I visited a specialist maker of walking-robot legs and light arms, sold through dealers to laboratories and integrators. They want their own flat ("pancake") robot joint motor, with gearing and drive electronics in one case, so that one unit serves every joint and dealers stock one spare. Plan for 1,500 a year, at a middle price.

**Performance**
- 12 N m continuous, 37 N m for 3 s, 300 rpm unloaded at 48 V. The supply is 24 to 48 V, with 400 W available at the continuous rating.
- It must carry 6 kg on a level 0.2 m lever.
- It must stand a 600 N side load, 56 mm ahead of the output face.
- Endless rotation, easily driven backwards, with less than 12 arcmin of free play. It must know its output angle at power-up without moving.
- It may go limp when power is cut.

**Room and mass**
- At most 110 mm across, 60 mm long over everything, and 1 kg.

**Existing parts that it must fit**
- Fixed link, aluminium: 60 mm pilot hole, ten M4 screws on an 85 mm circle, entering up to 7 mm.
- Moving link, aluminium: three M4 screws on a 31 mm circle, and three 5 mm locating pins on a 27 mm circle, midway between the screws. The pin holes are 2.5 mm deep.
- Harness: an XT30 power plug and two four-way JST ZH plugs, for CAN and set-up.

**Use and service**
- Dry indoor rooms; no ingress rating is asked.
- A dealer must be able to change the electronics with hand tools and no soldering.

They have CNC machines and an assembly room. Nearby suppliers offer casting, moulding, sheet work, stamping, gear cutting, heat treatment, plating, anodising, coil winding and board assembly, and the usual distributors sell bearings and fasteners.

---

**What the joint has to carry**

The 6 kg payload at 0.2 m takes 6 × 9.81 × 0.2 = 11.8 N m, so the continuous rating covers it, with only 0.2 N m left for the link's own weight. The peak of 37 N m sizes gears and pins, and the side load sizes the bearings. I measure z from the mounting face, positive to the front.

**Fitting the gears into 60 mm**

The moving link's pins settle the gearing. They lie at 13.5 mm radius, and a 5 mm pin can also be a planet's axle. At module 0.5, sun and planet then share 54 teeth. With 18, 36 and 90 teeth the ratio is 1 + 90/18 = 6. A 24-tooth sun gives only 4.5, and the motor would need a third more torque. A 12-tooth sun gives 9, but its teeth are undercut and its core is 4.75 mm. One stage at 6:1 is also easy to drive backwards.

Behind the motor, the gears would add its 21.2 mm of stack and coil ends, about 72 mm in all. So they go inside the stator's bore, and the unit is 51.2 mm long from pin tips to rear cover.

At 97 % efficiency the motor must give 37/(6 × 0.97) = 6.4 N m. I put the rotor outside the coils. A rotor inside them would cool better and make the leads simple. In a 99 mm case, though, its air gap would lie at 38 mm radius instead of 40, for 10 % less torque. At the full 110 mm it gains radius, but the stator ring has 39 % more area. On about 225 g of sheet and copper that is 88 g, plus a larger case, which uses up most of the slack below 1 kg.

**Motor**

The stator has 24 teeth, 80 mm outside and 16.8 mm long; the rotor has 28 poles. I estimate 0.0109 Wb of flux linkage with warm magnets. That gives 1.5 × 14 × 0.0109 = 0.23 N m per ampere of crest current: 9.0 A for 12 N m, or 9.2 A with some drag, and about 30 A at peak. The gap has to bear 6.4/(2π × 0.04² × 0.0167) = 38 kPa of shear.

Each phase has 128 turns of about 48 mm in 0.49 mm² of copper, or 0.22 ohm. Rated loss is 1.5 × 9.2² × 0.22 = 28 W cold. The peak makes 297 W, which in 3 s warms 82 g of copper by 28 K.

The laminations are stamped: 48 per motor is 72,000 a year, which pays for a die. The rotor is a 7075 disc with a turned mild-steel ring, 1.8 mm thick behind the magnets. A comb of 28 teeth on the disc spaces the magnets. The disc sits on the sun shaft, where a straight knurl takes the torque.

**Gears, pins and bearings**

Each pin carries 37/(3 × 0.0135) = 914 N, so each mesh carries 457 N. At the sun's tooth root that is 457/(9 × 0.5 × 0.31) = 330 MPa. Sun and planets are hobbed in 16MnCr5 and case-hardened. The ring is broached in 42CrMo4 bought at 30 HRC, so no quench distorts it.

Held in the flange alone, a pin would see 914 × 5.1 mm of bending, or 380 MPa, and lean. A carrier plate behind the planets holds the other end, and the stress falls to that of 457 N × 2.85 mm, about 106 MPa, as long as the plate doesn't turn on the flange. A hollow dowel round each of its screws sees to that. Flange and plate are 7075.

The output runs in a 6808 and a 6807, their centres 18.5 mm apart. The side load puts 600 × 80/18.5 = 2.6 kN on the front one and 600 × 61.5/18.5 = 2.0 kN on the rear. The 6807 is rated 3.8 kN static, and the larger 6808 no less. A single crossed-roller bearing would do the same work, but is dear for a middle-priced unit. A shim, gauged in 0.02 mm steps, preloads the pair.

The rotor has a 696 in the flange, which locates it both ways, and a 686 in the rear wall, which slides on a wave washer.

**Case**

The rotor is 88.6 mm across and the shell's bore 89.5 mm. M2.5 rim screws at 47 mm radius leave 1 mm of wall inside their threads and 1.25 mm outside, hence 99 mm. Housing, shell and covers are turned or milled from 6061 and black anodised. Die casting would save metal, but 1,500 a year is few for its dies, and every bearing seat would still need machining.

**Getting the leads past a spinning rotor**

The rotor closes the motor at the rear and at the rim, so the leads can only leave in front of the coils. They take the place of the tenth rim screw. A phenolic clip holds them to the housing. They pass a notch that ends 0.4 mm ahead of the rotor, then run back in a channel outside the shell's wall, under a flush side cover. Nothing crosses the moving joint, so rotation is endless.

**Angle at power-up and the driver**

An encoder on the output would need a shaft through the rotor. Instead a 25-tooth pinion on the rotor drives a 30-tooth wheel. The wheel falls behind by one turn in six, so the difference between the two readings is the output angle. Both chips sit on the driver board.

That board is a 76 mm disc behind the motor. Six 100 V MOSFETs face the rear cover across a 1.2 mm gap, filled by 1.5 mm pads. The power and signal sockets face outward through windows; the motor's leads end in plugs under a hood. Bearings, dowels, magnets, plugs and screws are bought.

**Order of assembly and service**

The 6808, ring gear and flange go into the housing, then planets and stator. The 6807 is pressed into its cap by its outer ring, then onto the carrier plate by its inner ring, so its balls carry no press force. This group slides in from the rear. A guide rod on the shaft's nose keeps the rotor central while its magnets pull. Shell, encoder wheel, board and covers follow.

To change the board, a dealer removes the side and driver covers, pulls the plugs and undoes four screws. The new board must then be calibrated to the two encoder magnets.

**Check against the brief**

- Diameter: met, 99 mm without the harness's plugs. Length: met, 51.2 mm.
- Mass: met. I aimed at 759 g; my tally of the pieces is nearer 890 g, to be weighed.
- 12 N m continuous, and 6 kg at 0.2 m: to be tested, with a link of at most 0.2 kg centred at 0.1 m. I estimate that the link must draw 0.6 W/K from the mounting face; in still air alone the joint falls back to about 8 N m.
- 37 N m for 3 s: to be tested, with magnets at 70 °C. A stack of 46 sheets would narrowly miss: the sum gives 0.218 × 30 × 6 × 0.97 = 38 N m at 30 A, but I expect saturation and drag to leave 36.7. So the stack has 48 sheets, and magnets to match: 36.7 × 48/46 = 38.3 N m, in a case 0.7 mm longer. That spares only 3.5 % on an estimate, so the warm motor's torque at 30 A must be measured before the stack is settled. The carrier screws alone hold 3 × 3 kN × 0.15 × 13 mm = 17.6 N m by friction, and the pins may bring 3 × 457 N × 13.5 mm = 18.5 N m. So the hollow dowels lock the plate to the flange; without any friction each would carry 18.5/(3 × 0.013) = 474 N.
- 300 rpm at 48 V: to be tested, as the motor alone misses it. With warm magnets the sum is (48/√3)/(0.0109 × 14) = 182 rad/s, or 289 rpm at the output, before drag; cold ones are stronger and allow about 274 rpm. So the driver weakens the field, by at least 9 % when cold, which is 0.09 × 0.0115 = 0.00104 Wb. Across 2.5 mm of gap and magnet, a phase's eight coils have at least 8 × 16² × 1.26 µH/m × 0.057 m = 0.147 mH. That takes 0.00104/0.000147 = 7 A, below the rated 9.2 A, and is still to be measured.
- 24 to 48 V: met by the 100 V parts; at 24 V the speed is halved.
- 400 W: to be tested. At 12 N m and 250 rpm, 314 W of output, 10 W in the gears and 34 W in warm copper make 358 W, before iron and driver losses.
- Side load: to be tested. The bearings hold on paper, and 2.0 kN × 4.3 mm = 8.6 N m puts only 440 N on the worst carrier M3. But at about 3 kN each, the three screws alone hold 3 × 3 × 0.15 = 1.4 kN by friction, and the plate would shift. Their dowels stop it: without friction each carries 2.0/3 = 0.67 kN, or 1.14 kN with its share of the peak torque. That is 1140/(4.5 × 2.5) = 101 MPa on the dowel's hole, and about 101 × 2.25/0.8 = 284 MPa in the 0.8 mm of leg left beside it, where 7075 yields near 480. The dowel's press strains that leg too, by at most 0.02/4.5 × 71 GPa = 316 MPa. Together they could reach 600 MPa and pass yield, so the dowels' press must be eased before release, from 0.02 mm to less than (480 − 284)/71,000 × 4.5 = 0.012 mm. Then the legs must be tested with the side load and the peak torque at once.
- Free play: to be tested. As drawn, (0.020 + 0.025)/2 + 0.015 = 0.0375 mm at 13.5 mm is 9.5 arcmin. A loose needle bearing with 0.035 mm of play would bring 14.6 and miss, and tooth errors add to it. Every gear set must be measured before the carrier plate goes on, with a gauge sun of the thinnest teeth allowed, and its planets changed if the play reaches 12 arcmin.
- Endless rotation and angle at power-up: met. Driving backwards: the ratio allows it; the force is to be tested.
- Links and harness: met. The pins stand 2 mm proud, and the rotor starts 1.2 mm behind a screw that enters 7 mm.
- Board change without soldering: met.
- Dry rooms: met, with sealed bearings and a 0.25 mm running gap, but no lip seal.
- Price: not costed; whether it is a middle one has to be worked out from suppliers' prices at 1,500 a year before release.

The board has not yet carried its rated 8.4 A or the 30 A peak. There is no brake, so a raised arm drops when power is cut, as the brief allows. It could hit someone, so the driver must then short the phases, on charge stored for its gates: with warm copper, 12 N m sinks at 9.0 × 0.27/(0.0109 × 14 × 6) = 2.7 rad/s. How long the charge lasts is to be tested.

This slowed fall is missed so far: the model that follows doesn't have the phase short. It has to be worked out which circuit holds the three lower MOSFETs on once the 12 V supply has gone, and how much charge it needs. That holds up the release. The field weakening is software and can follow before delivery.

design.py (build123d, millimetres) builds the pieces and their assembly, and ends with product, the parts list, where each made piece names the folder of its shop programs. Its other words: bodies: what moves as one, the first standing still; joins: how the copies of a body hold; joints: a tree, each at 0 in the pose drawn; flexible: thin and springy; couples: gears, screws, belts and cables; cables: drawn only; order: each copy with the way it comes from, and how far; show: about six seconds of the product at work; stands: false if it is held, hung or bolted down; mounted: what a wall, door or bench holds; part_of: the larger machine; in_place: wound, tied or threaded where it sits; yearly: how many are made in a year; spec: the ratings, loads, sizes and flows of such a product; drives: what moves each axis; tools: tool points with their payload. Part 1 of 2:

FILE: design.py
"""Pancake joint actuator, 99 mm: outer-rotor motor, 6:1 planetary stage inside the stator, two encoders and the driver.

The large pieces share one origin: z is the axis, z = 0 the mounting face, +z the front, and the leads leave toward -y.
"""
from math import acos, atan2, cos, degrees, dist, radians, sin, sqrt, tan

from build123d import *


# ---- Standard threads and fits
PITCH = {2: 0.4, 2.5: 0.45, 3: 0.5, 4: 0.7, 6: 1.0}
TAP_DRILL = {2: 1.6, 2.5: 2.05, 3: 2.5, 4: 3.3, 6: 5.0}
CLEARANCE = {2: 2.2, 2.5: 2.7, 3: 3.4}
BEARING_GRIP, JOURNAL_GRIP = 0.01, 0.005  # on a bearing ring's diameter; k5 in the miniature bearings' bores
SEAT_GRIP = 0.03  # N7: the two output bearings, in aluminium that runs warm
PRESS = 0.02  # on the planet pins, the carrier dowels and the rotor disc
RING_PRESS = 0.06  # on the ring gear and the rotor ring
SLIP = 0.02
PILOT_PLAY, COVER_PLAY = 0.05, 0.15
LEAD_IN = 0.3
EDGE = 0.2
MOUTH = 0.4  # a tapped hole's chamfer, on the diameter

# ---- Bearings: bore, outside, width
OUTPUT_BEARING = (40, 52, 7)  # 6808
CARRIER_BEARING = (35, 47, 7)  # 6807; 3.8 kN static, 18.5 behind the 6808: 70 N m of tilt
CENTRE_BEARING = (6, 15, 5)  # 696
ROTOR_BEARING = (6, 13, 5)  # 686
WHEEL_BEARING = (3, 7, 3)  # 683
NEEDLE_BEARING = (5, 9, 9)  # HK0509
NEEDLE_GRIP, NEEDLE_PLAY = 0.014, 0.015  # the planet's bore sizes the drawn cup (ISO 3245), and leaves it this play on its m6 pin
SHIM = (35.1, 40, 0.2)  # behind the 6807's inner ring; gauged in steps of 0.02 for 0.02 to 0.04 of preload on both output bearings
WAVE_WASHER, WAVES, WAVE_FREE, WAVE_FITTED = (10, 12.7, 0.15), 3, 1.2, 0.8  # 8 N on the rotor's bearings

# ---- Front housing
CASE_D = 99
CASE_CLOCK = -44
LEAD_ANGLE = 270
SEAM_Z, PLATE_Z, RIM_CHAMFER = -2.5, -5.5, 0.6
BOSS_D, BOSS_Z, BOSS_BORE, BOSS_CHAMFER = 60, 2, 43, 0.4
PLACES = 10
MOUNT_M, MOUNT_R = 4, 42.5  # mounting face: 10 x M4 on PCD 85
RIM_M, RIM_R, RIM_HEAD_D, RIM_SCREW_Z, RIM_SCREW_L = 2.5, 47, 4.7, -0.25, 8
RIM_SINK = RIM_HEAD_D - 2 * RIM_SCREW_Z
POCKET_ANGLES = [LEAD_ANGLE + k * 360 / PLACES for k in range(PLACES)]
RIM_ANGLES = POCKET_ANGLES[1:]  # the leads take the tenth screw's place
MOUNT_ANGLES = [a + 180 / PLACES for a in POCKET_ANGLES]
POCKET_R, POCKET_TIP, POCKET_SHOULDER, POCKET_DEPTH = 31.2, 47, 37.8, 2
POCKET_CORNER, POCKET_DENT, RIB = 2.5, 3.6, 4.3
HUB_D, HUB_SHOULDER_D, HUB_END_Z = 60, 63, -25.2
RELIEF_R, RELIEF_W, RELIEF_Z = 35.75, 7.5, -3.5  # room for the leads in front of the coils
LEAD_GROOVE_W, LEAD_GROOVE_Z = 10, -4  # the clip squeezes the phase leads into it by 0.1
CLIP_R, CLIP_W, CLIP_T, CLIP_CORNER = (39.3, 44.4), 21.4, 2, 1  # it ends between two mounting threads, whose screws pass beside it
CLIP_REBATE_W, CLIP_REBATE_Y, CLIP_REBATE_H, CLIP_REBATE_CORNER = 10, -42.4, 1.2, 1.6  # room for the leads' bend
CLIP_SCREWS, CLIP_SCREW_L, CLIP_THREAD = [(x, -41.4) for x in (-8.5, 8.5)], 5, (3.7, 4.4)
LOBE_D, PILOT_ARC, PILOT_CUT_W = 92, 12, 6  # the spigot keeps a lobe round each mounting thread
OUTPUT_BEARING_Z = 0.5
LIP_RELIEF_D, LIP_RELIEF = 48.6, 0.4  # the lip stops the outer ring only

# ---- Shell and side cover
SHELL_BORE, SHELL_END_Z, FLOOR_Z = 89.5, -35.7, -34.2
SCALLOP_R, SCALLOP_W = 43, 10  # the wall is 1.5 thick between the screw ribs
SCALLOP_SPANS = [(a + (18 if k == 0 else 8), a + 360 / PLACES - (18 if k == PLACES - 1 else 8)) for k, a in enumerate(POCKET_ANGLES)]
RIM_THREAD = (7, 8.5)  # thread and drill depth
ISLAND_W, ISLAND_Z = 17, -30.7  # bearing boss on the floor
ROTOR_BEARING_Z, ROTOR_LIP_D, WHEEL_LIP_D = -28.9, 11.2, 5.5  # the shell lifts off over the encoder pinion
STRIP_W, STRIP_SEAT, STRIP_PLAY = 18, 47.5, 0.2
STRIP_M, STRIP_HEAD_D, STRIP_SCREW_L, STRIP_SCREW_Y = 2, 3.8, 4, 48.75
STRIP_THREAD = 4.2
STRIP_SINK = STRIP_HEAD_D + CASE_D - 2 * STRIP_SCREW_Y  # at the crown of the side cover
STRIP_SCREWS = [(x, z) for x in (-6, 6) for z in (-6, -32.7)]
CHANNEL_W, CHANNEL_FLOOR = 8, 45.6  # open to the outside and at both ends, so that plugged leads are laid into it
NOTCH_Z, NOTCH_FLOOR, NOTCH_CORNER = -7.8, 43.8, 1.6  # the leads' way out ends ahead of the rotor
POST_ANGLES, POST_W, POST_BORE, POST_Z = (30, 150, 210, 330), 15, 64, -41.7
POST_SCREW_R, POST_THREAD = 35, (5, 6.5)
BOARD_SCREW_ANGLES, COVER_SCREW_ANGLES = (36, 144, 216, 324), (24, 156, 204, 336)
SMALL_M, SMALL_SINK = 2, 4.5

# ---- Planetary stage: 1 + 90 / 18 = 6
MODULE, PRESSURE_ANGLE = 0.5, 20
BACKLASH, RING_BACKLASH = 0.01, 0.015  # taken off the teeth of sun and planets, and of the ring: with the needles' play, under 10 arcmin at the output
ROOT_FILLET = 0.35  # in modules
SUN_TEETH, PLANET_TEETH, RING_TEETH = 18, 36, 90
RATIO = 1 + RING_TEETH / SUN_TEETH
PIN_R = MODULE * (SUN_TEETH + PLANET_TEETH) / 2
PLANET_W, PLANET_Z = 9, -16.6  # 0.2 of end play between the washers
TOOTH_LEAD, SUN_LEAD = 0.4, 0.6  # chamfers on the tooth ends that slide into mesh
THRUST_WASHER = (5.1, 10, 0.5)
RING_D, RING_FRONT_Z, RING_REAR_Z, RING_RELIEF = 52.2, OUTPUT_BEARING_Z - OUTPUT_BEARING[2], -17.2, 0.7
KEY_D, KEYWAY_D, RING_KEY_L, RING_KEY_ANGLES = 3, 3.06, 8, (0, 120, 240)
KEY_SUNK, KEY_END_PLAY = 0.1, 0.3  # the keys end short of the cap and of the hub's keyways
LEAD_BORE = 52.4  # the ring gear passes freely here while its keys clock it; it also pilots the cap
CAP_D, CAP_T, CAP_LIP_D, CARRIER_BEARING_Z = 63, 2, 44.4, -18
CAP_GAP, CAP_PLAY = 0.1, 0.03  # the cap seats on the ring gear, not on the hub's end; its spigot swells by 0.02 over the bearing
CAP_SCREW_R, CAP_SCREW_L, CAP_SCREW_ANGLES, CAP_THREAD = 28, 6, range(30, 360, 60), (5, 6.5)

# ---- Output flange and carrier: 3 x M4 on PCD 31, three 5 mm pins on PCD 27
FLANGE_D, FLANGE_Z, RECESS_D = 42.5, 2.5, 13.5
FLANGE_CLOCK = 76
PIN_D, PIN_SLIP_D, PIN_L, PIN_PROUD, PIN_ANGLES = 5, 5.02, 28, 2, (0, 120, 240)
LOAD_M, LOAD_R, LOAD_MOUTH, LOAD_THREAD, LEG_ANGLES = 4, 15.5, 0.8, (8, 9.5), (60, 180, 300)
PORT_M, PORT_ANGLE, PORT_THREAD, PORT_PLUG_L, PORT_PLUG_Z = 6, 150, 8.3, 6, 1.8
CENTRE_BEARING_Z, CENTRE_WASHER = -1, (8.2, 1, 1)  # the washer's diameter, its thickness and its spigot
CENTRE_M, CENTRE_HEAD_D, HEAD_LAND, CENTRE_SCREW_L = 3, 5.8, 0.1, 6
BAY_D, BAY_Z, LEG_D, LEG_END_Z = 20.4, -7, 39.5, -17.2  # the planets' bays and the legs between them
CARRIER_M, CARRIER_SCREW_R, CARRIER_SCREW_L, CARRIER_THREAD = 3, 13, 12, (7.7, 9)
CARRIER_DOWEL, DOWEL_SUNK, DOWEL_ROOM = (3.2, 4.5, 4.8), 2.5, 0.2  # hollow, round each carrier screw; 0.8 of the leg is left beside it
CARRIER_HEAD_D, CARRIER_END_Z, CARRIER_BORE, CARRIER_COUNTERBORE = 39, -26.4, 15, (6, 3.4)
CARRIER_RECESS_D, CARRIER_RECESS_Z = 32.6, -25.5  # room for the rotor disc's pad

# ---- Stator: 24 teeth, wound A a c C B b a A C c b B twice round
STATOR_D, STATOR_TEETH, SHEETS, SHEET_T, BOND = 80, 24, 48, 0.35, 0.04
STACK = SHEETS * SHEET_T
STATOR_PLAY, STACK_PLAY = 0.1, 0.2  # the hub swells by 0.04 over the ring gear; the stack ends short of the cap
STATOR_Z = HUB_END_Z + STACK_PLAY + STACK
TOOTH_W, TOOTH_ROOT, TOOTH_TIP, SLOT_MOUTH, SLOT_CORNER = 3.5, 32, 39, 2, 0.3
STATOR_KEY_R, STATOR_KEY_L, STATOR_KEY_ANGLE = 29.5, 16, 180
EPOXY, EPOXY_BORE = 0.2, 63.2  # slot and end insulation; the yoke's faces stay bare where they seat
COIL_BUILD, COIL_GAP = 2, 0.3
COIL_FRONT_Z = STATOR_Z + EPOXY + COIL_BUILD
THERMISTOR = (1.6, 4)
TOOTH_ANGLE, COIL_R = 360 / STATOR_TEETH, 36.9
THERMISTOR_ANGLE, THERMISTOR_R = LEAD_ANGLE + 60, 38.3
LINK_D, LINK_R, LINK_AIR = 1.2, (32.9, 34.1, 35.3), 0.5  # each phase's sleeved links from one pair of coils to the next, and the star point

# ---- Rotor: 28 poles
POLES, AIR_GAP, MAGNET_T, MAGNET_L, MAGNET_ARC = 28, 0.5, 2, 16.7, 10
ROTOR_BORE = STATOR_D + 2 * (AIR_GAP + MAGNET_T)
ROTOR_D, ROTOR_REAR_Z, DISC_REAR_Z = 88, -28.9, -30
BACK_IRON_D = 88.6  # the ring is thickest behind the magnets, and tapers to the disc's flange
DISC_RIM_Z, DISC_RIM_BORE, DISC_WEB_Z = STATOR_Z - MAGNET_L, 81.4, -27.9
COMB_D, COMB_Z, COMB_PLAY = 84.7, DISC_RIM_Z + 2.5, 0.1  # 28 teeth on the rim space the magnets; the play is in degrees a side
DISC_HUB_D, DISC_PAD_D, DISC_PAD_Z, DISC_DISH = 13, 31, -26.9, (20, 24, -28.4)
SPOKES, SPOKE_W, WINDOW_R, WINDOW_CORNER = 6, 7, (13, 37), 3.2
SHAFT_D, SUN_FRONT_Z, SUN_REAR_Z = 7.5, -7, -17.5
SHAFT_NOSE_Z, SHAFT_END_Z, NOSE_THREAD = -2.2, ROTOR_BEARING_Z - ROTOR_BEARING[2], (4.7, 6)
KNURL_D, KNURL_END_Z = 7.58, -23  # DIN 82 RAA 0.5 straight knurl, drawn plain: it cuts into the disc at any angle, and bears 6.4 N m at 14 MPa

# ---- Encoders: the wheel lags the rotor by one turn in six, so the two readings differ by the output's angle
ENCODER_MODULE, PINION_TEETH, WHEEL_TEETH, ENCODER_BACKLASH = 0.4, 25, 30, 0.04
WHEEL_X = ENCODER_MODULE * (PINION_TEETH + WHEEL_TEETH) / 2
ENCODER_FRONT_Z, ENCODER_REAR_Z, MAGNET_PROUD, MAGNET_PLAY = -36.2, -39.2, 0.3, 0.1
PINION_MAGNET, WHEEL_MAGNET = (6, 2.5), (3, 1)  # the wheel's is small, so that its stray field is 1 % of what the rotor's chip reads
STUB_D, STUB_L, STUB_HOLE, WHEEL_COLLAR_D = 3, 4, 5.5, 4.2
PINION_COLLAR_D, WAVE_LEAD = 8.8, 0.5  # the collar centres the wave washer for its seat's lead-in

# ---- Driver board and its cover
COVER_D, COVER_BORE, COVER_LEDGE_D, COVER_END_Z, COVER_T = 80, 77, 63, -46.7, 1.2
COVER_M, COVER_SINK, COVER_SCREW_L, COVER_BOSS_W, COVER_CORNER = 2.5, 5.6, 8, 6, 2.6
BOARD_T, BOARD_GAP, BOARD_SCREW_L = 1.6, 0.5, 5
BOARD_Z = POST_Z - BOARD_T
POWER_SOCKET, POWER_ANGLE, POWER_MOUTH, POWER_PITCH = (9.9, 9, 5.2), 90, 39.2, 5  # XT30PW-M: width, depth, height
SIGNAL_SOCKET, SIGNAL_ANGLES, SIGNAL_MOUTH = (9, 6, 3.7), (63, 117), 39.5  # JST ZH, 4 ways
TAB_W, TAB_CORNER = 10.6, 0.8  # tabs of the board carry the signal sockets out to the cover's face
PHASE_SOCKET, PHASE_MOUTH, PHASE_PITCH, PHASE_PLUG_L = (11.5, 9, 5.2), 34, 3.5, 6  # MR30PW-M; its mouth lies at the board's flat edge, and the plug stands free
PIN_SETBACK, PIN_HOLE, SOLDER_PIN = 13.1, 1.9, (1.6, 0.8)  # solder pins of both: behind the mouth, hole, size and tail
SENSOR_SOCKET, SENSOR_X, SENSOR_MOUTH, SENSOR_PLUG_L = (4, 4.25, 2.9), 11.2, 33.4, 2  # JST SH, 2 ways
WINDOW_Z = POST_Z - 0.3
WINDOWS = [(POWER_ANGLE, 11, WINDOW_Z), *((a, TAB_W + 0.6, BOARD_Z - 0.2) for a in SIGNAL_ANGLES)]  # angle, width and sill
HOOD_D, HOOD_W, HOOD_Z, HOOD_SLOPE, HOOD_FILLET = 98.6, 29, -43.1, 30, 5.2  # the cover's hood over the motor's plugs and leads
PLUG_ROOM_R, PLUG_ROOM_W = 43.6, 26
LEAD_ROOM_D, LEAD_ROOM_L, LEAD_ROOM_Y = 8, 9, -43.4
BRIDGE_X, BRIDGE_Y, MOSFET, MOSFET_PITCH = (-13.5, 0, 13.5), -13.5, (5.15, 5.9, 1), 6.2
PAD, PAD_CORNER = (12, 7, 1.5), 1
SOCKET_WALL, SOCKET_REACH = 0.5, 0.7  # a plug enters by this share of the socket's depth
ROTOR_CHIP, OUTPUT_CHIP = (4.4, 5, 1.1), (3.9, 4.9, 1.6)  # TSSOP-16 and SO-8
LEAD_D, SENSOR_LEAD_D, LEAD_PITCH, LEAD_BEND, PLUG_BEND = 1.6, 1, 1.7, 4.8, 5.5

ABOVE, BELOW = (Align.CENTER, Align.CENTER, Align.MIN), (Align.CENTER, Align.CENTER, Align.MAX)


def polar(r, angle):
    return r * cos(radians(angle)), r * sin(radians(angle))


def circle_of(r, angles):
    return [polar(r, a) for a in angles]


def chamfered(profile):
    """A turned profile's (diameter, z) points; a third number chamfers that corner."""
    points = []
    for k, (d, z, *size) in enumerate(profile):
        if not size:
            points.append((d, z))
            continue
        for other in (profile[k - 1], profile[(k + 1) % len(profile)]):
            share = size[0] / dist((d / 2, z), (other[0] / 2, other[1]))
            points.append((d + (other[0] - d) * share, z + (other[1] - z) * share))
    return points


def section(profile):
    """The half section of a turned piece."""
    with BuildSketch(Plane.XZ) as half:
        with BuildLine():
            Polyline([(d / 2, z) for d, z in chamfered(profile)], close=True)
        make_face()
    return half.sketch


def at_face(points, z, way=1):
    """Places for holes that go in from the face at z; way 1 looks to the front, -1 to the rear."""
    return Locations([Location((x, y, z), (0 if way > 0 else 180, 0, 0)) for x, y in points])


def sunk_hole(d, mouth, depth):
    """A hole with a 90 degree chamfer or countersink."""
    CounterSinkHole(d / 2, mouth / 2, depth, counter_sink_angle=90)


def tapped_hole(m, thread, drilled=None, mouth=0):
    """A thread at its major diameter, and the tap drill's hole beyond it."""
    if mouth:
        sunk_hole(m, m + mouth, thread)
    else:
        Cylinder(m / 2, thread, align=BELOW, mode=Mode.SUBTRACT)
    if drilled:
        Cylinder(TAP_DRILL[m] / 2, drilled, align=BELOW, mode=Mode.SUBTRACT)


def gear_outline(teeth, thinning, tip=1, root=1.25, module=MODULE):
    """Involute spur teeth, one of them centred on +x; tip and root in modules from the pitch circle."""
    pitch_r = module * teeth / 2
    base_r, tip_r, root_r = pitch_r * cos(radians(PRESSURE_ANGLE)), pitch_r + tip * module, pitch_r - root * module

    def roll(r):
        pressure = acos(min(base_r / r, 1))
        return degrees(tan(pressure) - pressure)

    def flank(r, side, middle):
        return polar(r, middle + side * (90 / teeth - degrees(thinning / pitch_r) / 2 + roll(pitch_r) - roll(r)))

    fillet_r = root_r + ROOT_FILLET * module
    start_r, step = max(base_r, fillet_r), 360 / teeth
    rise = (start_r, (start_r + tip_r) / 2, tip_r)
    edges = []
    for middle in (k * step for k in range(teeth)):
        for side in (-1, 1):
            edges.append(Edge.make_three_point_arc(*(flank(r, side, middle) for r in rise)))
            if fillet_r < base_r:
                edges.append(Edge.make_line(flank(fillet_r, side, middle), flank(base_r, side, middle)))
        edges.append(Edge.make_three_point_arc(flank(tip_r, -1, middle), polar(tip_r, middle), flank(tip_r, 1, middle)))
        edges.append(Edge.make_three_point_arc(flank(fillet_r, 1, middle), polar(root_r, middle + step / 2), flank(fillet_r, -1, middle + step)))
    return Face(Wire(edges))


def tip_d(teeth, module=MODULE):
    return module * (teeth + 2)


def tooth_chamfer(teeth, z, way, size):
    """The section that leads in a gear's teeth at its face z; way 1 looks to the front."""
    return section([(tip_d(teeth) - 2 * size, z), (tip_d(teeth) + 2 * size, z), (tip_d(teeth) + 2 * size, z - 2 * way * size)])


# ---------------------------------------------------------------- Case

OUTPUT_SEAT, KEYWAY_END_Z = OUTPUT_BEARING[1] - SEAT_GRIP, RING_REAR_Z + KEY_SUNK + RING_KEY_L + KEY_END_PLAY
HOUSING_BORE = [
    (BOSS_BORE, BOSS_Z, EDGE), (BOSS_BORE, OUTPUT_BEARING_Z + LIP_RELIEF), (LIP_RELIEF_D, OUTPUT_BEARING_Z + LIP_RELIEF), (LIP_RELIEF_D, OUTPUT_BEARING_Z),
    (OUTPUT_SEAT, OUTPUT_BEARING_Z), (OUTPUT_SEAT, RING_FRONT_Z + 0.5), (RING_D, RING_FRONT_Z + 0.2), (RING_D, RING_REAR_Z + 0.5), (LEAD_BORE, RING_REAR_Z + 0.1),
    (LEAD_BORE, HUB_END_Z, LEAD_IN)]
HOUSING_REAR = [
    (HUB_D - STATOR_PLAY, HUB_END_Z, LEAD_IN), (HUB_D - STATOR_PLAY, STATOR_Z), (HUB_SHOULDER_D, STATOR_Z), (HUB_SHOULDER_D, PLATE_Z),
    (LOBE_D, PLATE_Z, LEAD_IN), (LOBE_D, SEAM_Z), (CASE_D, SEAM_Z, EDGE)]
PILOT_CUT_R = (SHELL_BORE - PILOT_PLAY + PILOT_CUT_W) / 2
HOUSING_FRONT = [(CASE_D, 0, RIM_CHAMFER), (BOSS_D, 0), (BOSS_D, BOSS_Z, BOSS_CHAMFER)]


def pocket_outline():
    """The shield-shaped pocket on +x: its sides follow the ribs, and its tip gives way to the rim screw."""
    half = radians(180 / PLACES)

    def beside_rib(x):
        return x * tan(half) - RIB / 2 / cos(half)

    side = [(POCKET_R - 5, beside_rib(POCKET_R - 5)), (POCKET_SHOULDER, beside_rib(POCKET_SHOULDER))]
    with BuildSketch() as pocket:
        Polygon(*[(x, -y) for x, y in side], (POCKET_TIP, 0), *side[::-1], align=None)
        Circle(POCKET_R, mode=Mode.SUBTRACT)
        with Locations((RIM_R, 0)):
            Circle(POCKET_DENT, mode=Mode.SUBTRACT)
        fillet([v for v in pocket.vertices() if abs(v.Y) > 1], POCKET_CORNER)
    return pocket.face()


def make_front_housing():
    with BuildPart() as housing:
        revolve(section(HOUSING_BORE + HOUSING_REAR + HOUSING_FRONT), Axis.Z)
        pocket = pocket_outline()
        extrude([pocket.rotate(Axis.Z, a) for a in POCKET_ANGLES], -POCKET_DEPTH, mode=Mode.SUBTRACT)
        face = housing.faces().filter_by(Plane.XY).filter_by_position(Axis.Z, 0, 0)[0]
        chamfer([e for e in face.edges() if POCKET_R - EDGE < (e @ 0.5).length < RIM_R], EDGE)
        with BuildSketch(Plane.XY.offset(RELIEF_Z)):
            Circle(RELIEF_R + RELIEF_W / 2)
            Circle(RELIEF_R - RELIEF_W / 2, mode=Mode.SUBTRACT)
        extrude(amount=PLATE_Z - RELIEF_Z, mode=Mode.SUBTRACT)
        with BuildSketch(Plane.XY.offset(LEAD_GROOVE_Z)):
            with Locations((0, -RIM_R)):
                Rectangle(LEAD_GROOVE_W, 2 * (RIM_R - RELIEF_R))
        extrude(amount=PLATE_Z - LEAD_GROOVE_Z, mode=Mode.SUBTRACT)
        with at_face(CLIP_SCREWS, PLATE_Z, -1):
            tapped_hole(STRIP_M, *CLIP_THREAD)
        with BuildSketch(Plane.XY.offset(SEAM_Z)):
            for angle in POCKET_ANGLES:
                SlotArc(Edge.make_circle(PILOT_CUT_R, start_angle=angle - PILOT_ARC, end_angle=angle + PILOT_ARC), PILOT_CUT_W)
        extrude(amount=PLATE_Z - SEAM_Z, mode=Mode.SUBTRACT)
        with at_face(circle_of(MOUNT_R, MOUNT_ANGLES), 0):
            tapped_hole(MOUNT_M, -PLATE_Z, mouth=MOUTH)
        with at_face(circle_of(RIM_R, RIM_ANGLES), 0):
            sunk_hole(CLEARANCE[RIM_M], RIM_SINK, -PLATE_Z)
        with at_face(circle_of(CAP_SCREW_R, CAP_SCREW_ANGLES), HUB_END_Z, -1):
            tapped_hole(SMALL_M, *CAP_THREAD)
        # Half-round keyways for the ring gear and the stator
        with at_face(circle_of(RING_D / 2, RING_KEY_ANGLES), HUB_END_Z, -1):
            Hole(KEYWAY_D / 2, KEYWAY_END_Z - HUB_END_Z)
        with BuildSketch(Plane.XY.offset(HUB_END_Z)):
            with PolarLocations(STATOR_KEY_R + KEY_D / 2, 1, STATOR_KEY_ANGLE):
                SlotCenterToCenter(KEY_D, KEY_D)
        extrude(amount=STATOR_KEY_L, mode=Mode.SUBTRACT)
    return housing.part


ROTOR_SEAT, WAVE_Z = ROTOR_BEARING[1] + SLIP / 2, SHAFT_END_Z - WAVE_FITTED  # H7: the outer ring slides on its wave washer
SHELL_INSIDE = [
    (SHELL_BORE, SEAM_Z, LEAD_IN), (SHELL_BORE, ISLAND_Z), (ROTOR_SEAT, ISLAND_Z, WAVE_LEAD), (ROTOR_SEAT, WAVE_Z), (ROTOR_LIP_D, WAVE_Z)]
SHELL_REAR_BORE = [(ROTOR_LIP_D, SHELL_END_Z), (POST_BORE, SHELL_END_Z), (POST_BORE, POST_Z)]
SHELL_REAR = [(COVER_BORE - COVER_PLAY, POST_Z, LEAD_IN), (COVER_BORE - COVER_PLAY, SHELL_END_Z), (CASE_D, SHELL_END_Z, LEAD_IN)]
SHELL_FRONT = [(CASE_D, SEAM_Z, EDGE)]
SIDE = Plane((0, 0, 0), x_dir=(1, 0, 0), z_dir=(0, -1, 0))  # looks out at the side cover; its y is the case's z


def on_side(points, height):
    return Locations([SIDE.location * Pos(x, z, height) for x, z in points])


def make_shell():
    with BuildPart() as shell:
        revolve(section(SHELL_INSIDE + SHELL_REAR_BORE + SHELL_REAR + SHELL_FRONT), Axis.Z)
        # Floor round the bearing boss, and scallops between the screw ribs
        with BuildSketch(Plane.XY.offset(FLOOR_Z)):
            Circle(SHELL_BORE / 2)
            for start, end in SCALLOP_SPANS:
                SlotArc(Edge.make_circle(SCALLOP_R, start_angle=start, end_angle=end), SCALLOP_W)
            with Locations((WHEEL_X / 2, 0)):
                SlotCenterToCenter(WHEEL_X, ISLAND_W, mode=Mode.SUBTRACT)
        extrude(amount=SEAM_Z - FLOOR_Z, mode=Mode.SUBTRACT)
        with at_face(circle_of(RIM_R, RIM_ANGLES), SEAM_Z):
            tapped_hole(RIM_M, *RIM_THREAD)
        # Four posts carry the board and pilot the cover
        with BuildSketch(Plane.XY.offset(POST_Z)):
            Circle(COVER_D / 2)
            for angle in POST_ANGLES:
                Rectangle(COVER_D, POST_W, rotation=angle, align=(Align.MIN, Align.CENTER), mode=Mode.SUBTRACT)
        extrude(amount=SHELL_END_Z - POST_Z, mode=Mode.SUBTRACT)
        with at_face(circle_of(POST_SCREW_R, BOARD_SCREW_ANGLES), POST_Z, -1):
            tapped_hole(SMALL_M, *POST_THREAD)
        with at_face(circle_of(POST_SCREW_R, COVER_SCREW_ANGLES), POST_Z, -1):
            tapped_hole(COVER_M, *POST_THREAD)
        with at_face([(WHEEL_X, 0)], SHELL_END_Z, -1):
            CounterBoreHole(WHEEL_LIP_D / 2, (WHEEL_BEARING[1] - BEARING_GRIP) / 2, WHEEL_BEARING[2], ISLAND_Z - SHELL_END_Z)
            sunk_hole(WHEEL_LIP_D, WHEEL_BEARING[1] + 2 * LEAD_IN, WHEEL_BEARING[2])
        # Seat of the side cover, the lead channel, and the notch that passes over the leads
        for floor, width in ((STRIP_SEAT, STRIP_W), (CHANNEL_FLOOR, CHANNEL_W)):
            with BuildSketch(SIDE.offset(floor)):
                Rectangle(width, CASE_D)
            extrude(amount=CASE_D / 2 - floor, mode=Mode.SUBTRACT)
        with BuildSketch(SIDE.offset(NOTCH_FLOOR)):
            RectangleRounded(CHANNEL_W, -2 * NOTCH_Z, NOTCH_CORNER)
        extrude(amount=CHANNEL_FLOOR - NOTCH_FLOOR, mode=Mode.SUBTRACT)
        with on_side(STRIP_SCREWS, STRIP_SEAT):
            tapped_hole(STRIP_M, STRIP_THREAD, STRIP_THREAD + 0.8)
    return shell.part


def make_side_cover():
    with BuildPart() as cover:
        with BuildSketch(Plane.XY.offset(SHELL_END_Z)):
            Circle(CASE_D / 2)
            with Locations((0, -STRIP_SEAT)):
                Rectangle(STRIP_W - STRIP_PLAY, CASE_D, align=(Align.CENTER, Align.MAX), mode=Mode.INTERSECT)
        extrude(amount=SEAM_Z - STRIP_PLAY - SHELL_END_Z)
        with on_side(STRIP_SCREWS, CASE_D / 2):
            sunk_hole(CLEARANCE[STRIP_M], STRIP_SINK, CASE_D / 2 - STRIP_SEAT)
    return cover.part


COVER_FLOOR_Z, COVER_RIM_Z = COVER_END_Z + COVER_T, SHELL_END_Z - COVER_PLAY  # it seats on the posts, not on its rim
COVER_INSIDE = [(COVER_BORE, COVER_RIM_Z, LEAD_IN), (COVER_BORE, POST_Z), (COVER_LEDGE_D, POST_Z), (COVER_LEDGE_D, COVER_FLOOR_Z), (0, COVER_FLOOR_Z)]
HOOD_FOOT_Z = COVER_RIM_Z - LEAD_IN
HOOD_TOP_D = HOOD_D - 2 * (HOOD_FOOT_Z - HOOD_Z) * tan(radians(HOOD_SLOPE))
COVER_OUTSIDE = [(0, COVER_END_Z), (COVER_D, COVER_END_Z, RIM_CHAMFER), (COVER_D, HOOD_Z), (HOOD_TOP_D, HOOD_Z), (HOOD_D, HOOD_FOOT_Z), (HOOD_D, COVER_RIM_Z)]


def cover_room(gap=0):
    """The room between the cover's four screw bosses; with a gap, the room for the board."""
    with BuildSketch() as room:
        Circle(COVER_BORE / 2 - gap)
        for angle in COVER_SCREW_ANGLES:
            with PolarLocations(POST_SCREW_R + COVER_BOSS_W, 1, angle):
                SlotCenterToCenter(2 * COVER_BOSS_W, COVER_BOSS_W + 2 * gap, mode=Mode.SUBTRACT)
        fillet([v for v in room.vertices() if Vector(v).length > COVER_BORE / 2 - 1 and abs(v.Y) > 1], COVER_CORNER - gap)
    return room.face()


def cover_outline():
    """The round wall, and the hood's flanks, which run on past its tip."""
    with BuildSketch() as outline:
        Circle(COVER_D / 2)
        Rectangle(HOOD_W, CASE_D / 2 + 1, align=(Align.CENTER, Align.MAX))
        fillet([v for v in outline.vertices() if -COVER_D / 2 < v.Y < -1], HOOD_FILLET)
    return outline.face()


def plug_room():
    with BuildSketch() as room:
        Circle(PLUG_ROOM_R)
        with Locations((0, -COVER_LEDGE_D / 2)):
            Rectangle(PLUG_ROOM_W, PLUG_ROOM_R, align=(Align.CENTER, Align.MAX), mode=Mode.INTERSECT)
        fillet(room.vertices(), COVER_CORNER)
    return room.face()


def make_driver_cover():
    with BuildPart() as cover:
        revolve(section(COVER_INSIDE + COVER_OUTSIDE), Axis.Z)
        with BuildSketch(Plane.XY.offset(HOOD_Z)):
            Circle(CASE_D / 2)
            add(cover_outline(), mode=Mode.SUBTRACT)
        extrude(amount=SHELL_END_Z - HOOD_Z, mode=Mode.SUBTRACT)
        extrude(Pos(0, 0, COVER_FLOOR_Z) * cover_room(), POST_Z - COVER_FLOOR_Z, dir=(0, 0, 1), mode=Mode.SUBTRACT)
        for angle, width, sill in WINDOWS:
            with BuildSketch(Plane.XY.offset(sill)):
                Rectangle(COVER_D, width, rotation=angle, align=(Align.MIN, Align.CENTER))
            extrude(amount=SHELL_END_Z - sill, mode=Mode.SUBTRACT)
        # Under the hood: room for the plugs, and a round hollow for the leads' bend
        extrude(Pos(0, 0, WINDOW_Z) * plug_room(), SHELL_END_Z - WINDOW_Z, dir=(0, 0, 1), mode=Mode.SUBTRACT)
        with BuildSketch(Plane.XY.offset(COVER_RIM_Z)):
            with Locations((0, LEAD_ROOM_Y)):
                SlotCenterToCenter(LEAD_ROOM_L, LEAD_ROOM_D)
                Rectangle(COVER_D, LEAD_ROOM_D, align=(Align.CENTER, Align.MIN), mode=Mode.SUBTRACT)
        revolve(axis=Axis((0, LEAD_ROOM_Y, COVER_RIM_Z), (1, 0, 0)), revolution_arc=180, mode=Mode.SUBTRACT)
        with at_face(circle_of(POST_SCREW_R, COVER_SCREW_ANGLES), COVER_END_Z, -1):
            sunk_hole(CLEARANCE[COVER_M], COVER_SINK, POST_Z - COVER_END_Z)
    return cover.part


CLIP_REAR_Z = PLATE_Z - CLIP_T


def clip_outline():
    with BuildSketch() as outline:
        Circle(CLIP_R[1])
        Circle(CLIP_R[0], mode=Mode.SUBTRACT)
        Rectangle(CLIP_W, CASE_D, align=(Align.CENTER, Align.MAX), mode=Mode.INTERSECT)
        fillet(outline.vertices(), CLIP_CORNER)
    return outline.face()


def make_wire_clip():
    """An insulating bar that clamps the leads to the front housing, and fences them from the rotor as far as the shell's wall."""
    with BuildPart() as clip:
        extrude(Pos(0, 0, CLIP_REAR_Z) * clip_outline(), CLIP_T, dir=(0, 0, 1))
        with BuildSketch(Plane.XY.offset(PLATE_Z)):
            with Locations((0, CLIP_REBATE_Y)):
                RectangleRounded(CLIP_REBATE_W, CLIP_REBATE_W, CLIP_REBATE_CORNER, align=(Align.CENTER, Align.MAX))
        extrude(amount=-CLIP_REBATE_H, mode=Mode.SUBTRACT)
        with at_face(CLIP_SCREWS, CLIP_REAR_Z, -1):
            sunk_hole(CLEARANCE[STRIP_M], STRIP_HEAD_D, CLIP_T)
    return clip.part


# ---------------------------------------------------------------- Planetary stage

CENTRE_SEAT = CENTRE_BEARING[1] - BEARING_GRIP
FLANGE_INSIDE = [
    (RECESS_D, FLANGE_Z, LEAD_IN), (RECESS_D, CENTRE_BEARING_Z), (CENTRE_SEAT, CENTRE_BEARING_Z), (CENTRE_SEAT, BAY_Z + 0.8),
    (CENTRE_BEARING[1] + 0.5, BAY_Z + 0.2), (CENTRE_BEARING[1] + 0.5, LEG_END_Z)]
FLANGE_OUTSIDE = [
    (LEG_D, LEG_END_Z, LEAD_IN), (LEG_D, BAY_Z + 0.2), (OUTPUT_BEARING[0] + BEARING_GRIP, BAY_Z + 0.8), (OUTPUT_BEARING[0] + BEARING_GRIP, OUTPUT_BEARING_Z),
    (FLANGE_D, OUTPUT_BEARING_Z), (FLANGE_D, FLANGE_Z, LEAD_IN)]
PINS = circle_of(PIN_R, PIN_ANGLES)
CARRIER_SCREWS = circle_of(CARRIER_SCREW_R, LEG_ANGLES)


def make_output_flange():
    with BuildPart() as flange:
        revolve(section(FLANGE_INSIDE + FLANGE_OUTSIDE), Axis.Z)
        with at_face(PINS, LEG_END_Z, -1):
            Hole(BAY_D / 2, BAY_Z - LEG_END_Z)
        with at_face(PINS, FLANGE_Z):
            sunk_hole(PIN_D - PRESS, PIN_D + MOUTH, FLANGE_Z - BAY_Z)
        with at_face(circle_of(LOAD_R, LEG_ANGLES), FLANGE_Z):
            tapped_hole(LOAD_M, *LOAD_THREAD, mouth=LOAD_MOUTH)
        with at_face([polar(PIN_R, PORT_ANGLE)], FLANGE_Z):  # grease port
            tapped_hole(PORT_M, PORT_THREAD, FLANGE_Z - BAY_Z, mouth=EDGE)
        with at_face(CARRIER_SCREWS, LEG_END_Z, -1):
            tapped_hole(CARRIER_M, *CARRIER_THREAD)
            Hole((CARRIER_DOWEL[1] - PRESS) / 2, DOWEL_SUNK)
    return flange.part


CARRIER_JOURNAL = CARRIER_BEARING[0] + JOURNAL_GRIP  # a push fit, which tightens as the aluminium warms
CARRIER_REAR_Z = CARRIER_BEARING_Z - CARRIER_BEARING[2]
CARRIER_HEAD_Z = CARRIER_REAR_Z - SHIM[2]
CARRIER_OUTSIDE = [(CARRIER_JOURNAL, LEG_END_Z, 0.5), (CARRIER_JOURNAL, CARRIER_HEAD_Z), (CARRIER_HEAD_D, CARRIER_HEAD_Z), (CARRIER_HEAD_D, CARRIER_END_Z, EDGE)]
CARRIER_INSIDE = [
    (CARRIER_RECESS_D, CARRIER_END_Z, EDGE), (CARRIER_RECESS_D, CARRIER_RECESS_Z), (CARRIER_BORE, CARRIER_RECESS_Z, LEAD_IN), (CARRIER_BORE, LEG_END_Z, LEAD_IN)]


def make_carrier_plate():
    with BuildPart() as plate:
        revolve(section(CARRIER_OUTSIDE + CARRIER_INSIDE), Axis.Z)
        with at_face(PINS, LEG_END_Z):
            sunk_hole(PIN_SLIP_D, PIN_D + 2 * LEAD_IN, LEG_END_Z - CARRIER_END_Z)
        with at_face(CARRIER_SCREWS, CARRIER_RECESS_Z, -1):
            CounterBoreHole(CLEARANCE[CARRIER_M] / 2, CARRIER_COUNTERBORE[0] / 2, CARRIER_COUNTERBORE[1], LEG_END_Z - CARRIER_END_Z)
        with at_face(CARRIER_SCREWS, LEG_END_Z):
            sunk_hole(CARRIER_DOWEL[1] + SLIP, CARRIER_DOWEL[1] + MOUTH, CARRIER_DOWEL[2] - DOWEL_SUNK + DOWEL_ROOM)
    return plate.part


CAP_FLANGE_Z, CAP_SEAT = HUB_END_Z - CAP_GAP, CARRIER_BEARING[1] - SEAT_GRIP
CAP_END_Z = CAP_FLANGE_Z - CAP_T
CAP_OUTSIDE = [(LEAD_BORE - CAP_PLAY, RING_REAR_Z, LEAD_IN), (LEAD_BORE - CAP_PLAY, CAP_FLANGE_Z), (CAP_D, CAP_FLANGE_Z), (CAP_D, CAP_END_Z, EDGE)]
CAP_INSIDE = [(CAP_SEAT, CAP_END_Z, 0.5), (CAP_SEAT, CARRIER_BEARING_Z), (CAP_LIP_D, CARRIER_BEARING_Z), (CAP_LIP_D, RING_REAR_Z)]


def make_bearing_cap():
    """Clamps the ring gear and the 6808 against the housing's lip, carries the carrier's rear bearing, and shuts in the keys."""
    with BuildPart() as cap:
        revolve(section(CAP_OUTSIDE + CAP_INSIDE), Axis.Z)
        with at_face(circle_of(CAP_SCREW_R, CAP_SCREW_ANGLES), CAP_END_Z, -1):
            sunk_hole(CLEARANCE[SMALL_M], SMALL_SINK, CAP_T)
    return cap.part


RING_BORE = MODULE * (RING_TEETH - 2)
RING_OUTSIDE = [(RING_D + RING_PRESS, RING_FRONT_Z, 0.5), (RING_D + RING_PRESS, RING_REAR_Z, LEAD_IN)]
RING_INSIDE = [(RING_BORE, RING_REAR_Z, TOOTH_LEAD), (RING_BORE, RING_FRONT_Z - RING_RELIEF), (LIP_RELIEF_D, RING_FRONT_Z - RING_RELIEF), (LIP_RELIEF_D, RING_FRONT_Z)]


def ring_broach():
    """The broach's section: its teeth are the ring's gaps, and its roots lie clear of the bore."""
    return gear_outline(RING_TEETH, -RING_BACKLASH, tip=1.25, root=1.5)


def make_ring_gear():
    """Cut from steel that is bought tempered to 30 HRC, so no quench follows the broach; at peak its flanks bear 620 of 750 MPa, its roots 280 of 580."""
    with BuildPart() as ring:
        revolve(section(RING_OUTSIDE + RING_INSIDE), Axis.Z)
        extrude(Pos(0, 0, RING_REAR_Z) * ring_broach(), RING_FRONT_Z - RING_REAR_Z, dir=(0, 0, 1), mode=Mode.SUBTRACT)
        with at_face(circle_of(RING_D / 2, RING_KEY_ANGLES), RING_REAR_Z, -1):
            Hole(KEYWAY_D / 2, KEY_SUNK + RING_KEY_L)
    return ring.part


PLANET_BORE = NEEDLE_BEARING[1] - NEEDLE_GRIP


def make_planet():
    with BuildPart() as planet:
        extrude(gear_outline(PLANET_TEETH, BACKLASH), PLANET_W, dir=(0, 0, 1))
        for z, way in ((PLANET_W, 1), (0, -1)):
            revolve(tooth_chamfer(PLANET_TEETH, z, way, TOOTH_LEAD), Axis.Z, mode=Mode.SUBTRACT)
            with at_face([(0, 0)], z, way):
                sunk_hole(PLANET_BORE, PLANET_BORE + 2 * LEAD_IN, PLANET_W)
    return planet.part


JOURNAL_D = CENTRE_BEARING[0] + JOURNAL_GRIP
CENTRE_REAR_Z = CENTRE_BEARING_Z - CENTRE_BEARING[2]
SHAFT_FRONT = [(JOURNAL_D, SHAFT_NOSE_Z, LEAD_IN), (JOURNAL_D, CENTRE_REAR_Z), (SHAFT_D, CENTRE_REAR_Z), (SHAFT_D, SUN_FRONT_Z)]
SHAFT_REAR = [
    (KNURL_D, SUN_REAR_Z), (KNURL_D, KNURL_END_Z), (SHAFT_D + PRESS, KNURL_END_Z), (SHAFT_D + PRESS, ROTOR_BEARING_Z, EDGE),
    (JOURNAL_D, ROTOR_BEARING_Z), (JOURNAL_D, SHAFT_END_Z, LEAD_IN)]


def make_sun_shaft():
    with BuildPart() as shaft:
        revolve(section([(0, SHAFT_NOSE_Z), *SHAFT_FRONT, (SHAFT_D, SUN_REAR_Z), *SHAFT_REAR, (0, SHAFT_END_Z)]), Axis.Z)
        extrude(Pos(0, 0, SUN_REAR_Z) * gear_outline(SUN_TEETH, BACKLASH), SUN_FRONT_Z - SUN_REAR_Z, dir=(0, 0, 1))
        revolve(tooth_chamfer(SUN_TEETH, SUN_FRONT_Z, 1, SUN_LEAD), Axis.Z, mode=Mode.SUBTRACT)
        with at_face([(0, 0)], SHAFT_NOSE_Z):
            tapped_hole(CENTRE_M, *NOSE_THREAD, mouth=MOUTH)
        with at_face([(0, 0)], SHAFT_END_Z, -1):
            sunk_hole(STUB_D, STUB_D + MOUTH, STUB_HOLE)
    return shaft.part


WASHER_TOP_Z = CENTRE_BEARING_Z + CENTRE_WASHER[1]
WASHER_OUTSIDE = [
    (CENTRE_WASHER[0], WASHER_TOP_Z, 0.1), (CENTRE_WASHER[0], CENTRE_BEARING_Z), (CENTRE_BEARING[0] - PILOT_PLAY, CENTRE_BEARING_Z),
    (CENTRE_BEARING[0] - PILOT_PLAY, CENTRE_BEARING_Z - CENTRE_WASHER[2], EDGE)]


def make_centre_washer():
    with BuildPart() as washer:
        revolve(section([(0, WASHER_TOP_Z), *WASHER_OUTSIDE, (0, CENTRE_BEARING_Z - CENTRE_WASHER[2])]), Axis.Z)
        with at_face([(0, 0)], WASHER_TOP_Z):
            sunk_hole(CLEARANCE[CENTRE_M], CENTRE_HEAD_D + 2 * HEAD_LAND, sum(CENTRE_WASHER[1:]))
    return washer.part


# ---------------------------------------------------------------- Motor

def slot_corners():
    """One winding slot, centred on +x between two parallel-sided teeth: x, y and the corner's radius."""
    half = 180 / STATOR_TEETH

    def on_tooth(along, across):
        return Vector(along, -across).rotate(Axis.Z, half)

    root, neck = on_tooth(TOOTH_ROOT, TOOTH_W / 2), on_tooth(TOOTH_TIP, TOOTH_W / 2)
    mouth_x = neck.X + (neck.Y - SLOT_MOUTH / 2) * tan(radians(half))
    side = [(root.X, root.Y, SLOT_CORNER), (neck.X, neck.Y, SLOT_CORNER), (mouth_x, SLOT_MOUTH / 2, SLOT_CORNER), (STATOR_D / 2 + 0.5, SLOT_MOUTH / 2, EDGE)]
    return [(x, -y, r) for x, y, r in side] + side[::-1]


def slot_outline():
    with BuildSketch() as slot:
        Polygon([(x, y) for x, y, _ in slot_corners()], align=None)
        fillet([v for v in slot.vertices() if v.X < STATOR_D / 2], SLOT_CORNER)
    return slot.face()


def slotted_ring(outside, bore, slot):
    with BuildSketch() as sheet:
        Circle(outside / 2)
        Circle(bore / 2, mode=Mode.SUBTRACT)
        with PolarLocations(0, STATOR_TEETH, TOOTH_ANGLE / 2):
            add(slot, mode=Mode.SUBTRACT)
    return sheet.sketch


def make_stator_lamination():
    with BuildPart() as lamination:
        extrude(slotted_ring(STATOR_D, HUB_D, slot_outline()), SHEET_T, dir=(0, 0, 1))
        with at_face([polar(STATOR_KEY_R, STATOR_KEY_ANGLE)], SHEET_T):
            Hole((KEY_D + BOND) / 2, SHEET_T)
    return lamination.part


def make_stator_insulation():
    """The epoxy skin in the slots and on both ends of the bonded stack; bore and pole faces stay bare."""
    lined_slot = Face(slot_outline().outer_wire().offset_2d(-EPOXY))
    with BuildPart() as skin:
        extrude(slotted_ring(STATOR_D - 2 * EPOXY, EPOXY_BORE, lined_slot), STACK / 2 + EPOXY, both=True)
        extrude(slotted_ring(STATOR_D, HUB_D, slot_outline()), STACK / 2, both=True, mode=Mode.SUBTRACT)
    return skin.part

def make_coil():
    """Sixteen turns of two 0.56 strands round the insulated tooth on +x."""
    width, length = TOOTH_W + 2 * EPOXY, STACK + 2 * EPOXY
    with BuildPart() as coil:
        with BuildSketch(Plane.YZ.offset(TOOTH_ROOT + COIL_GAP)):
            RectangleRounded(width + 2 * COIL_BUILD, length + 2 * COIL_BUILD, COIL_BUILD)
            Rectangle(width + BOND, length + BOND, mode=Mode.SUBTRACT)
        extrude(amount=TOOTH_TIP - TOOTH_ROOT - 2 * COIL_GAP)
    return coil.part


def make_magnet():
    with BuildPart() as magnet:
        with BuildSketch(Plane.XZ):
            with Locations((STATOR_D / 2 + AIR_GAP, 0)):
                Rectangle(MAGNET_T - BOND / 2, MAGNET_L, align=(Align.MIN, Align.MIN))
        revolve(axis=Axis.Z, revolution_arc=MAGNET_ARC)
    return magnet.part


ROTOR_RING = [
    (BACK_IRON_D, STATOR_Z, LEAD_IN), (BACK_IRON_D, DISC_RIM_Z), (ROTOR_D, ROTOR_REAR_Z, EDGE), (ROTOR_BORE, ROTOR_REAR_Z, LEAD_IN), (ROTOR_BORE, STATOR_Z, EDGE)]


def make_rotor_ring():
    with BuildPart() as ring:
        revolve(section(ROTOR_RING), Axis.Z)
    return ring.part


DISC_OUTSIDE = [
    (DISC_HUB_D, SUN_REAR_Z, LEAD_IN), (DISC_HUB_D, COMB_Z), (COMB_D, COMB_Z, EDGE), (COMB_D, DISC_RIM_Z), (ROTOR_BORE + RING_PRESS, DISC_RIM_Z - 0.5),
    (ROTOR_BORE + RING_PRESS, ROTOR_REAR_Z), (ROTOR_D, ROTOR_REAR_Z), (ROTOR_D, DISC_REAR_Z, LEAD_IN)]
DISC_INSIDE = [(DISC_DISH[1], DISC_REAR_Z), (DISC_DISH[0], DISC_DISH[2]), (SHAFT_D, DISC_DISH[2]), (SHAFT_D, SUN_REAR_Z, LEAD_IN)]
COMB_GAP = (-COMB_PLAY, MAGNET_ARC + COMB_PLAY)


def disc_window():
    """The window between the spokes on either side of +x."""
    with BuildSketch() as window:
        Circle(WINDOW_R[1])
        Circle(WINDOW_R[0], mode=Mode.SUBTRACT)
        apex = SPOKE_W / 2 / sin(radians(180 / SPOKES))
        with Locations((apex, 0)):
            Polygon((0, 0), polar(ROTOR_D, -180 / SPOKES), polar(ROTOR_D, 180 / SPOKES), align=None, mode=Mode.INTERSECT)
        fillet([v for v in window.vertices() if abs(v.Y) > 1], WINDOW_CORNER)
    return window.face()


def make_rotor_disc():
    with BuildPart() as disc:
        revolve(section(DISC_OUTSIDE + DISC_INSIDE), Axis.Z)
        for inner_d, floor in ((DISC_HUB_D, DISC_PAD_Z), (DISC_PAD_D, DISC_WEB_Z)):
            with BuildSketch(Plane.XY.offset(floor)):
                Circle(DISC_RIM_BORE / 2)
                Circle(inner_d / 2, mode=Mode.SUBTRACT)
            extrude(amount=COMB_Z - floor, mode=Mode.SUBTRACT)
        with BuildSketch(Plane.XY.offset(DISC_RIM_Z)):  # a gap in the comb for each magnet
            with PolarLocations(0, POLES):
                Polygon(*circle_of(ROTOR_D / 2, COMB_GAP), *circle_of(WINDOW_R[1], COMB_GAP[::-1]), align=None)
        extrude(amount=COMB_Z - DISC_RIM_Z, mode=Mode.SUBTRACT)
        window = Pos(0, 0, DISC_REAR_Z) * disc_window()
        extrude([window.rotate(Axis.Z, k * 360 / SPOKES) for k in range(SPOKES)], DISC_RIM_Z - DISC_REAR_Z, dir=(0, 0, 1), mode=Mode.SUBTRACT)
    return disc.part


# ---------------------------------------------------------------- Encoders and driver

PINION_STEM = [(STUB_D - SLIP, SHAFT_END_Z + STUB_L, LEAD_IN), (STUB_D - SLIP, SHAFT_END_Z), (PINION_COLLAR_D, SHAFT_END_Z, LEAD_IN), (PINION_COLLAR_D, ENCODER_FRONT_Z)]
WHEEL_STEM = [
    (WHEEL_BEARING[0] + JOURNAL_GRIP, SHELL_END_Z + WHEEL_BEARING[2], LEAD_IN), (WHEEL_BEARING[0] + JOURNAL_GRIP, SHELL_END_Z), (WHEEL_COLLAR_D, SHELL_END_Z),
    (WHEEL_COLLAR_D, ENCODER_FRONT_Z)]


def encoder_gear(stem, teeth, magnet):
    """A non-magnetic gear on its stem, with a pocket for the encoder's magnet."""
    with BuildPart() as gear:
        revolve(section([(0, stem[0][1]), *stem, (0, ENCODER_FRONT_Z)]), Axis.Z)
        extrude(Pos(0, 0, ENCODER_REAR_Z) * gear_outline(teeth, ENCODER_BACKLASH, module=ENCODER_MODULE), ENCODER_FRONT_Z - ENCODER_REAR_Z, dir=(0, 0, 1))
        with at_face([(0, 0)], ENCODER_REAR_Z, -1):
            Hole((magnet[0] + MAGNET_PLAY) / 2, magnet[1] - MAGNET_PROUD)
    return gear.part


def make_encoder_pinion():
    return encoder_gear(PINION_STEM, PINION_TEETH, PINION_MAGNET)


def make_encoder_wheel():
    return encoder_gear(WHEEL_STEM, WHEEL_TEETH, WHEEL_MAGNET)


BOARD_SCREWS = circle_of(POST_SCREW_R, BOARD_SCREW_ANGLES)
POWER_PINS = [(side * POWER_PITCH / 2, POWER_MOUTH - PIN_SETBACK) for side in (1, -1)]
PHASE_PINS = [(side * PHASE_PITCH, PIN_SETBACK - PHASE_MOUTH) for side in (-1, 0, 1)]


def board_outline():
    """A tab for each signal socket, and a flat at the motor's sockets."""
    with BuildSketch() as outline:
        add(cover_room(BOARD_GAP))
        with Locations((0, -PHASE_MOUTH)):
            Rectangle(COVER_D, COVER_D, align=(Align.CENTER, Align.MAX), mode=Mode.SUBTRACT)
        for angle in SIGNAL_ANGLES:
            Rectangle(SIGNAL_MOUTH, TAB_W, rotation=angle, align=(Align.MIN, Align.CENTER))
        fillet([v for v in outline.vertices() if v.Y > COVER_BORE / 3], TAB_CORNER)
    return outline.face()


def make_driver_board():
    with BuildPart() as board:
        extrude(board_outline(), BOARD_T, dir=(0, 0, 1))
        with at_face(BOARD_SCREWS, BOARD_T):
            Hole(CLEARANCE[SMALL_M] / 2, BOARD_T)
        with at_face(POWER_PINS + PHASE_PINS, BOARD_T):
            Hole(PIN_HOLE / 2, BOARD_T)
    return board.part


def make_thermal_pad():
    with BuildPart() as pad:
        with BuildSketch():
            RectangleRounded(*PAD[:2], PAD_CORNER)
        extrude(amount=PAD[2])
    return pad.part


# ---------------------------------------------------------------- Bought parts

def ring(bore, outside, width, edge=0):
    corner = (edge,) if edge else ()
    with BuildPart() as part:
        revolve(section([(bore, 0, *corner), (outside, 0, *corner), (outside, width, *corner), (bore, width, *corner)]), Axis.Z)
    return part.part


def bearing_rings(size):
    """The inner ring and the outer ring."""
    # Balls and seals are one with the outer ring
    bore, outside, width = size
    land = 0.32 * (outside - bore)
    inner_d, seal_d, seal, edge = bore + land, outside - land, 0.3, min(0.3, land / 8)
    with BuildPart() as inner:
        revolve(section([(bore, 0, edge), (inner_d, 0), (inner_d, width), (bore, width, edge)]), Axis.Z)
    with BuildPart() as outer:
        revolve(section([(inner_d + 0.06, seal), (seal_d, seal), (seal_d, 0), (outside, 0, edge), (outside, width, edge), (seal_d, width),
                         (seal_d, width - seal), (inner_d + 0.06, width - seal)]), Axis.Z)
    return inner.part, outer.part


def dowel(d, length):
    with BuildPart() as pin:
        revolve(section([(0, 0), (d, 0, d / 10), (d, length, d / 10), (0, length)]), Axis.Z)
    return pin.part


def hex_socket(across_flats):
    with BuildSketch() as socket:
        RegularPolygon(across_flats / 2, 6, major_radius=False)
    return socket.sketch


def six_lobe_socket(across_points):
    with BuildSketch() as socket:
        Circle(across_points / 2)
        with PolarLocations(0.54 * across_points, 6):
            Circle(0.18 * across_points, mode=Mode.SUBTRACT)
    return socket.sketch


def countersunk_screw(m, length, head_d, socket, land=0):
    """The head's top face lies at z = 0."""
    rim = [(head_d, 0), (head_d, -land)] if land else [(head_d, 0)]
    with BuildPart() as screw:
        revolve(section([(0, 0), *rim, (m, -land - (head_d - m) / 2), (m, -length, m / 10), (0, -length)]), Axis.Z)
        extrude(socket, -0.4 * m, mode=Mode.SUBTRACT)
    return screw.part


def cap_screw(m, length, head_d, across_flats):
    with BuildPart() as screw:
        revolve(section([(0, m), (head_d, m, m / 10), (head_d, 0), (m, 0), (m, -length, m / 10), (0, -length)]), Axis.Z)
        extrude(Pos(0, 0, m) * hex_socket(across_flats), -0.55 * m, mode=Mode.SUBTRACT)
    return screw.part


def make_board_screw():
    with BuildPart() as screw:
        revolve(section([(0, 1.6), (4, 1.6, 0.8), (4, 0), (SMALL_M, 0), (SMALL_M, -BOARD_SCREW_L, EDGE), (0, -BOARD_SCREW_L)]), Axis.Z)
        with BuildSketch(Plane.XY.offset(1.6)):
            Rectangle(1.9, 0.45)
            Rectangle(0.45, 1.9)
        extrude(amount=-1, mode=Mode.SUBTRACT)
    return screw.part


def make_grease_plug():
    with BuildPart() as plug:
        revolve(section([(0, 0), (PORT_M, 0, 0.6), (PORT_M, -PORT_PLUG_L, 0.6), (0, -PORT_PLUG_L)]), Axis.Z)
        extrude(hex_socket(3), -2.4, mode=Mode.SUBTRACT)
    return plug.part


def disc_magnet(d, height):
    with BuildPart() as magnet:
        revolve(section([(0, 0), (d, 0, 0.15), (d, height, 0.15), (0, height)]), Axis.Z)
    return magnet.part


def make_wave_washer():
    """At its free height, about its middle plane."""
    bore, outside, t = WAVE_WASHER
    angles = range(0, 360, 360 // (8 * WAVES))
    heights = [(WAVE_FREE - t) / 2 * cos(radians(WAVES * a)) - t / 2 for a in angles]
    rims = [Edge.make_spline([(*polar(d / 2, a), z) for a, z in zip(angles, heights)], periodic=True) for d in (bore, outside)]
    with BuildPart() as washer:
        add(Solid.extrude(Face.make_surface_from_curves(*rims), (0, 0, t)))
    return washer.part


def make_thermistor():
    with BuildPart() as bead:
        Box(THERMISTOR[1], THERMISTOR[0], THERMISTOR[0], align=ABOVE)
        fillet(bead.edges().filter_by(Axis.X), 0.5)
    return bead.part


def chip(size):
    with BuildPart() as body:
        Box(*size, align=ABOVE)
    return body.part


def keyed_mouth(size, wall):
    """A connector's opening, seen along y; two bevelled corners key it."""
    width, _, height = size
    with BuildSketch(Plane.XZ) as mouth:
        with Locations((0, height / 2)):
            Rectangle(width - 2 * wall, height - 2 * wall)
        chamfer(mouth.vertices().group_by(Axis.X)[-1], height / 6)
    return mouth.sketch
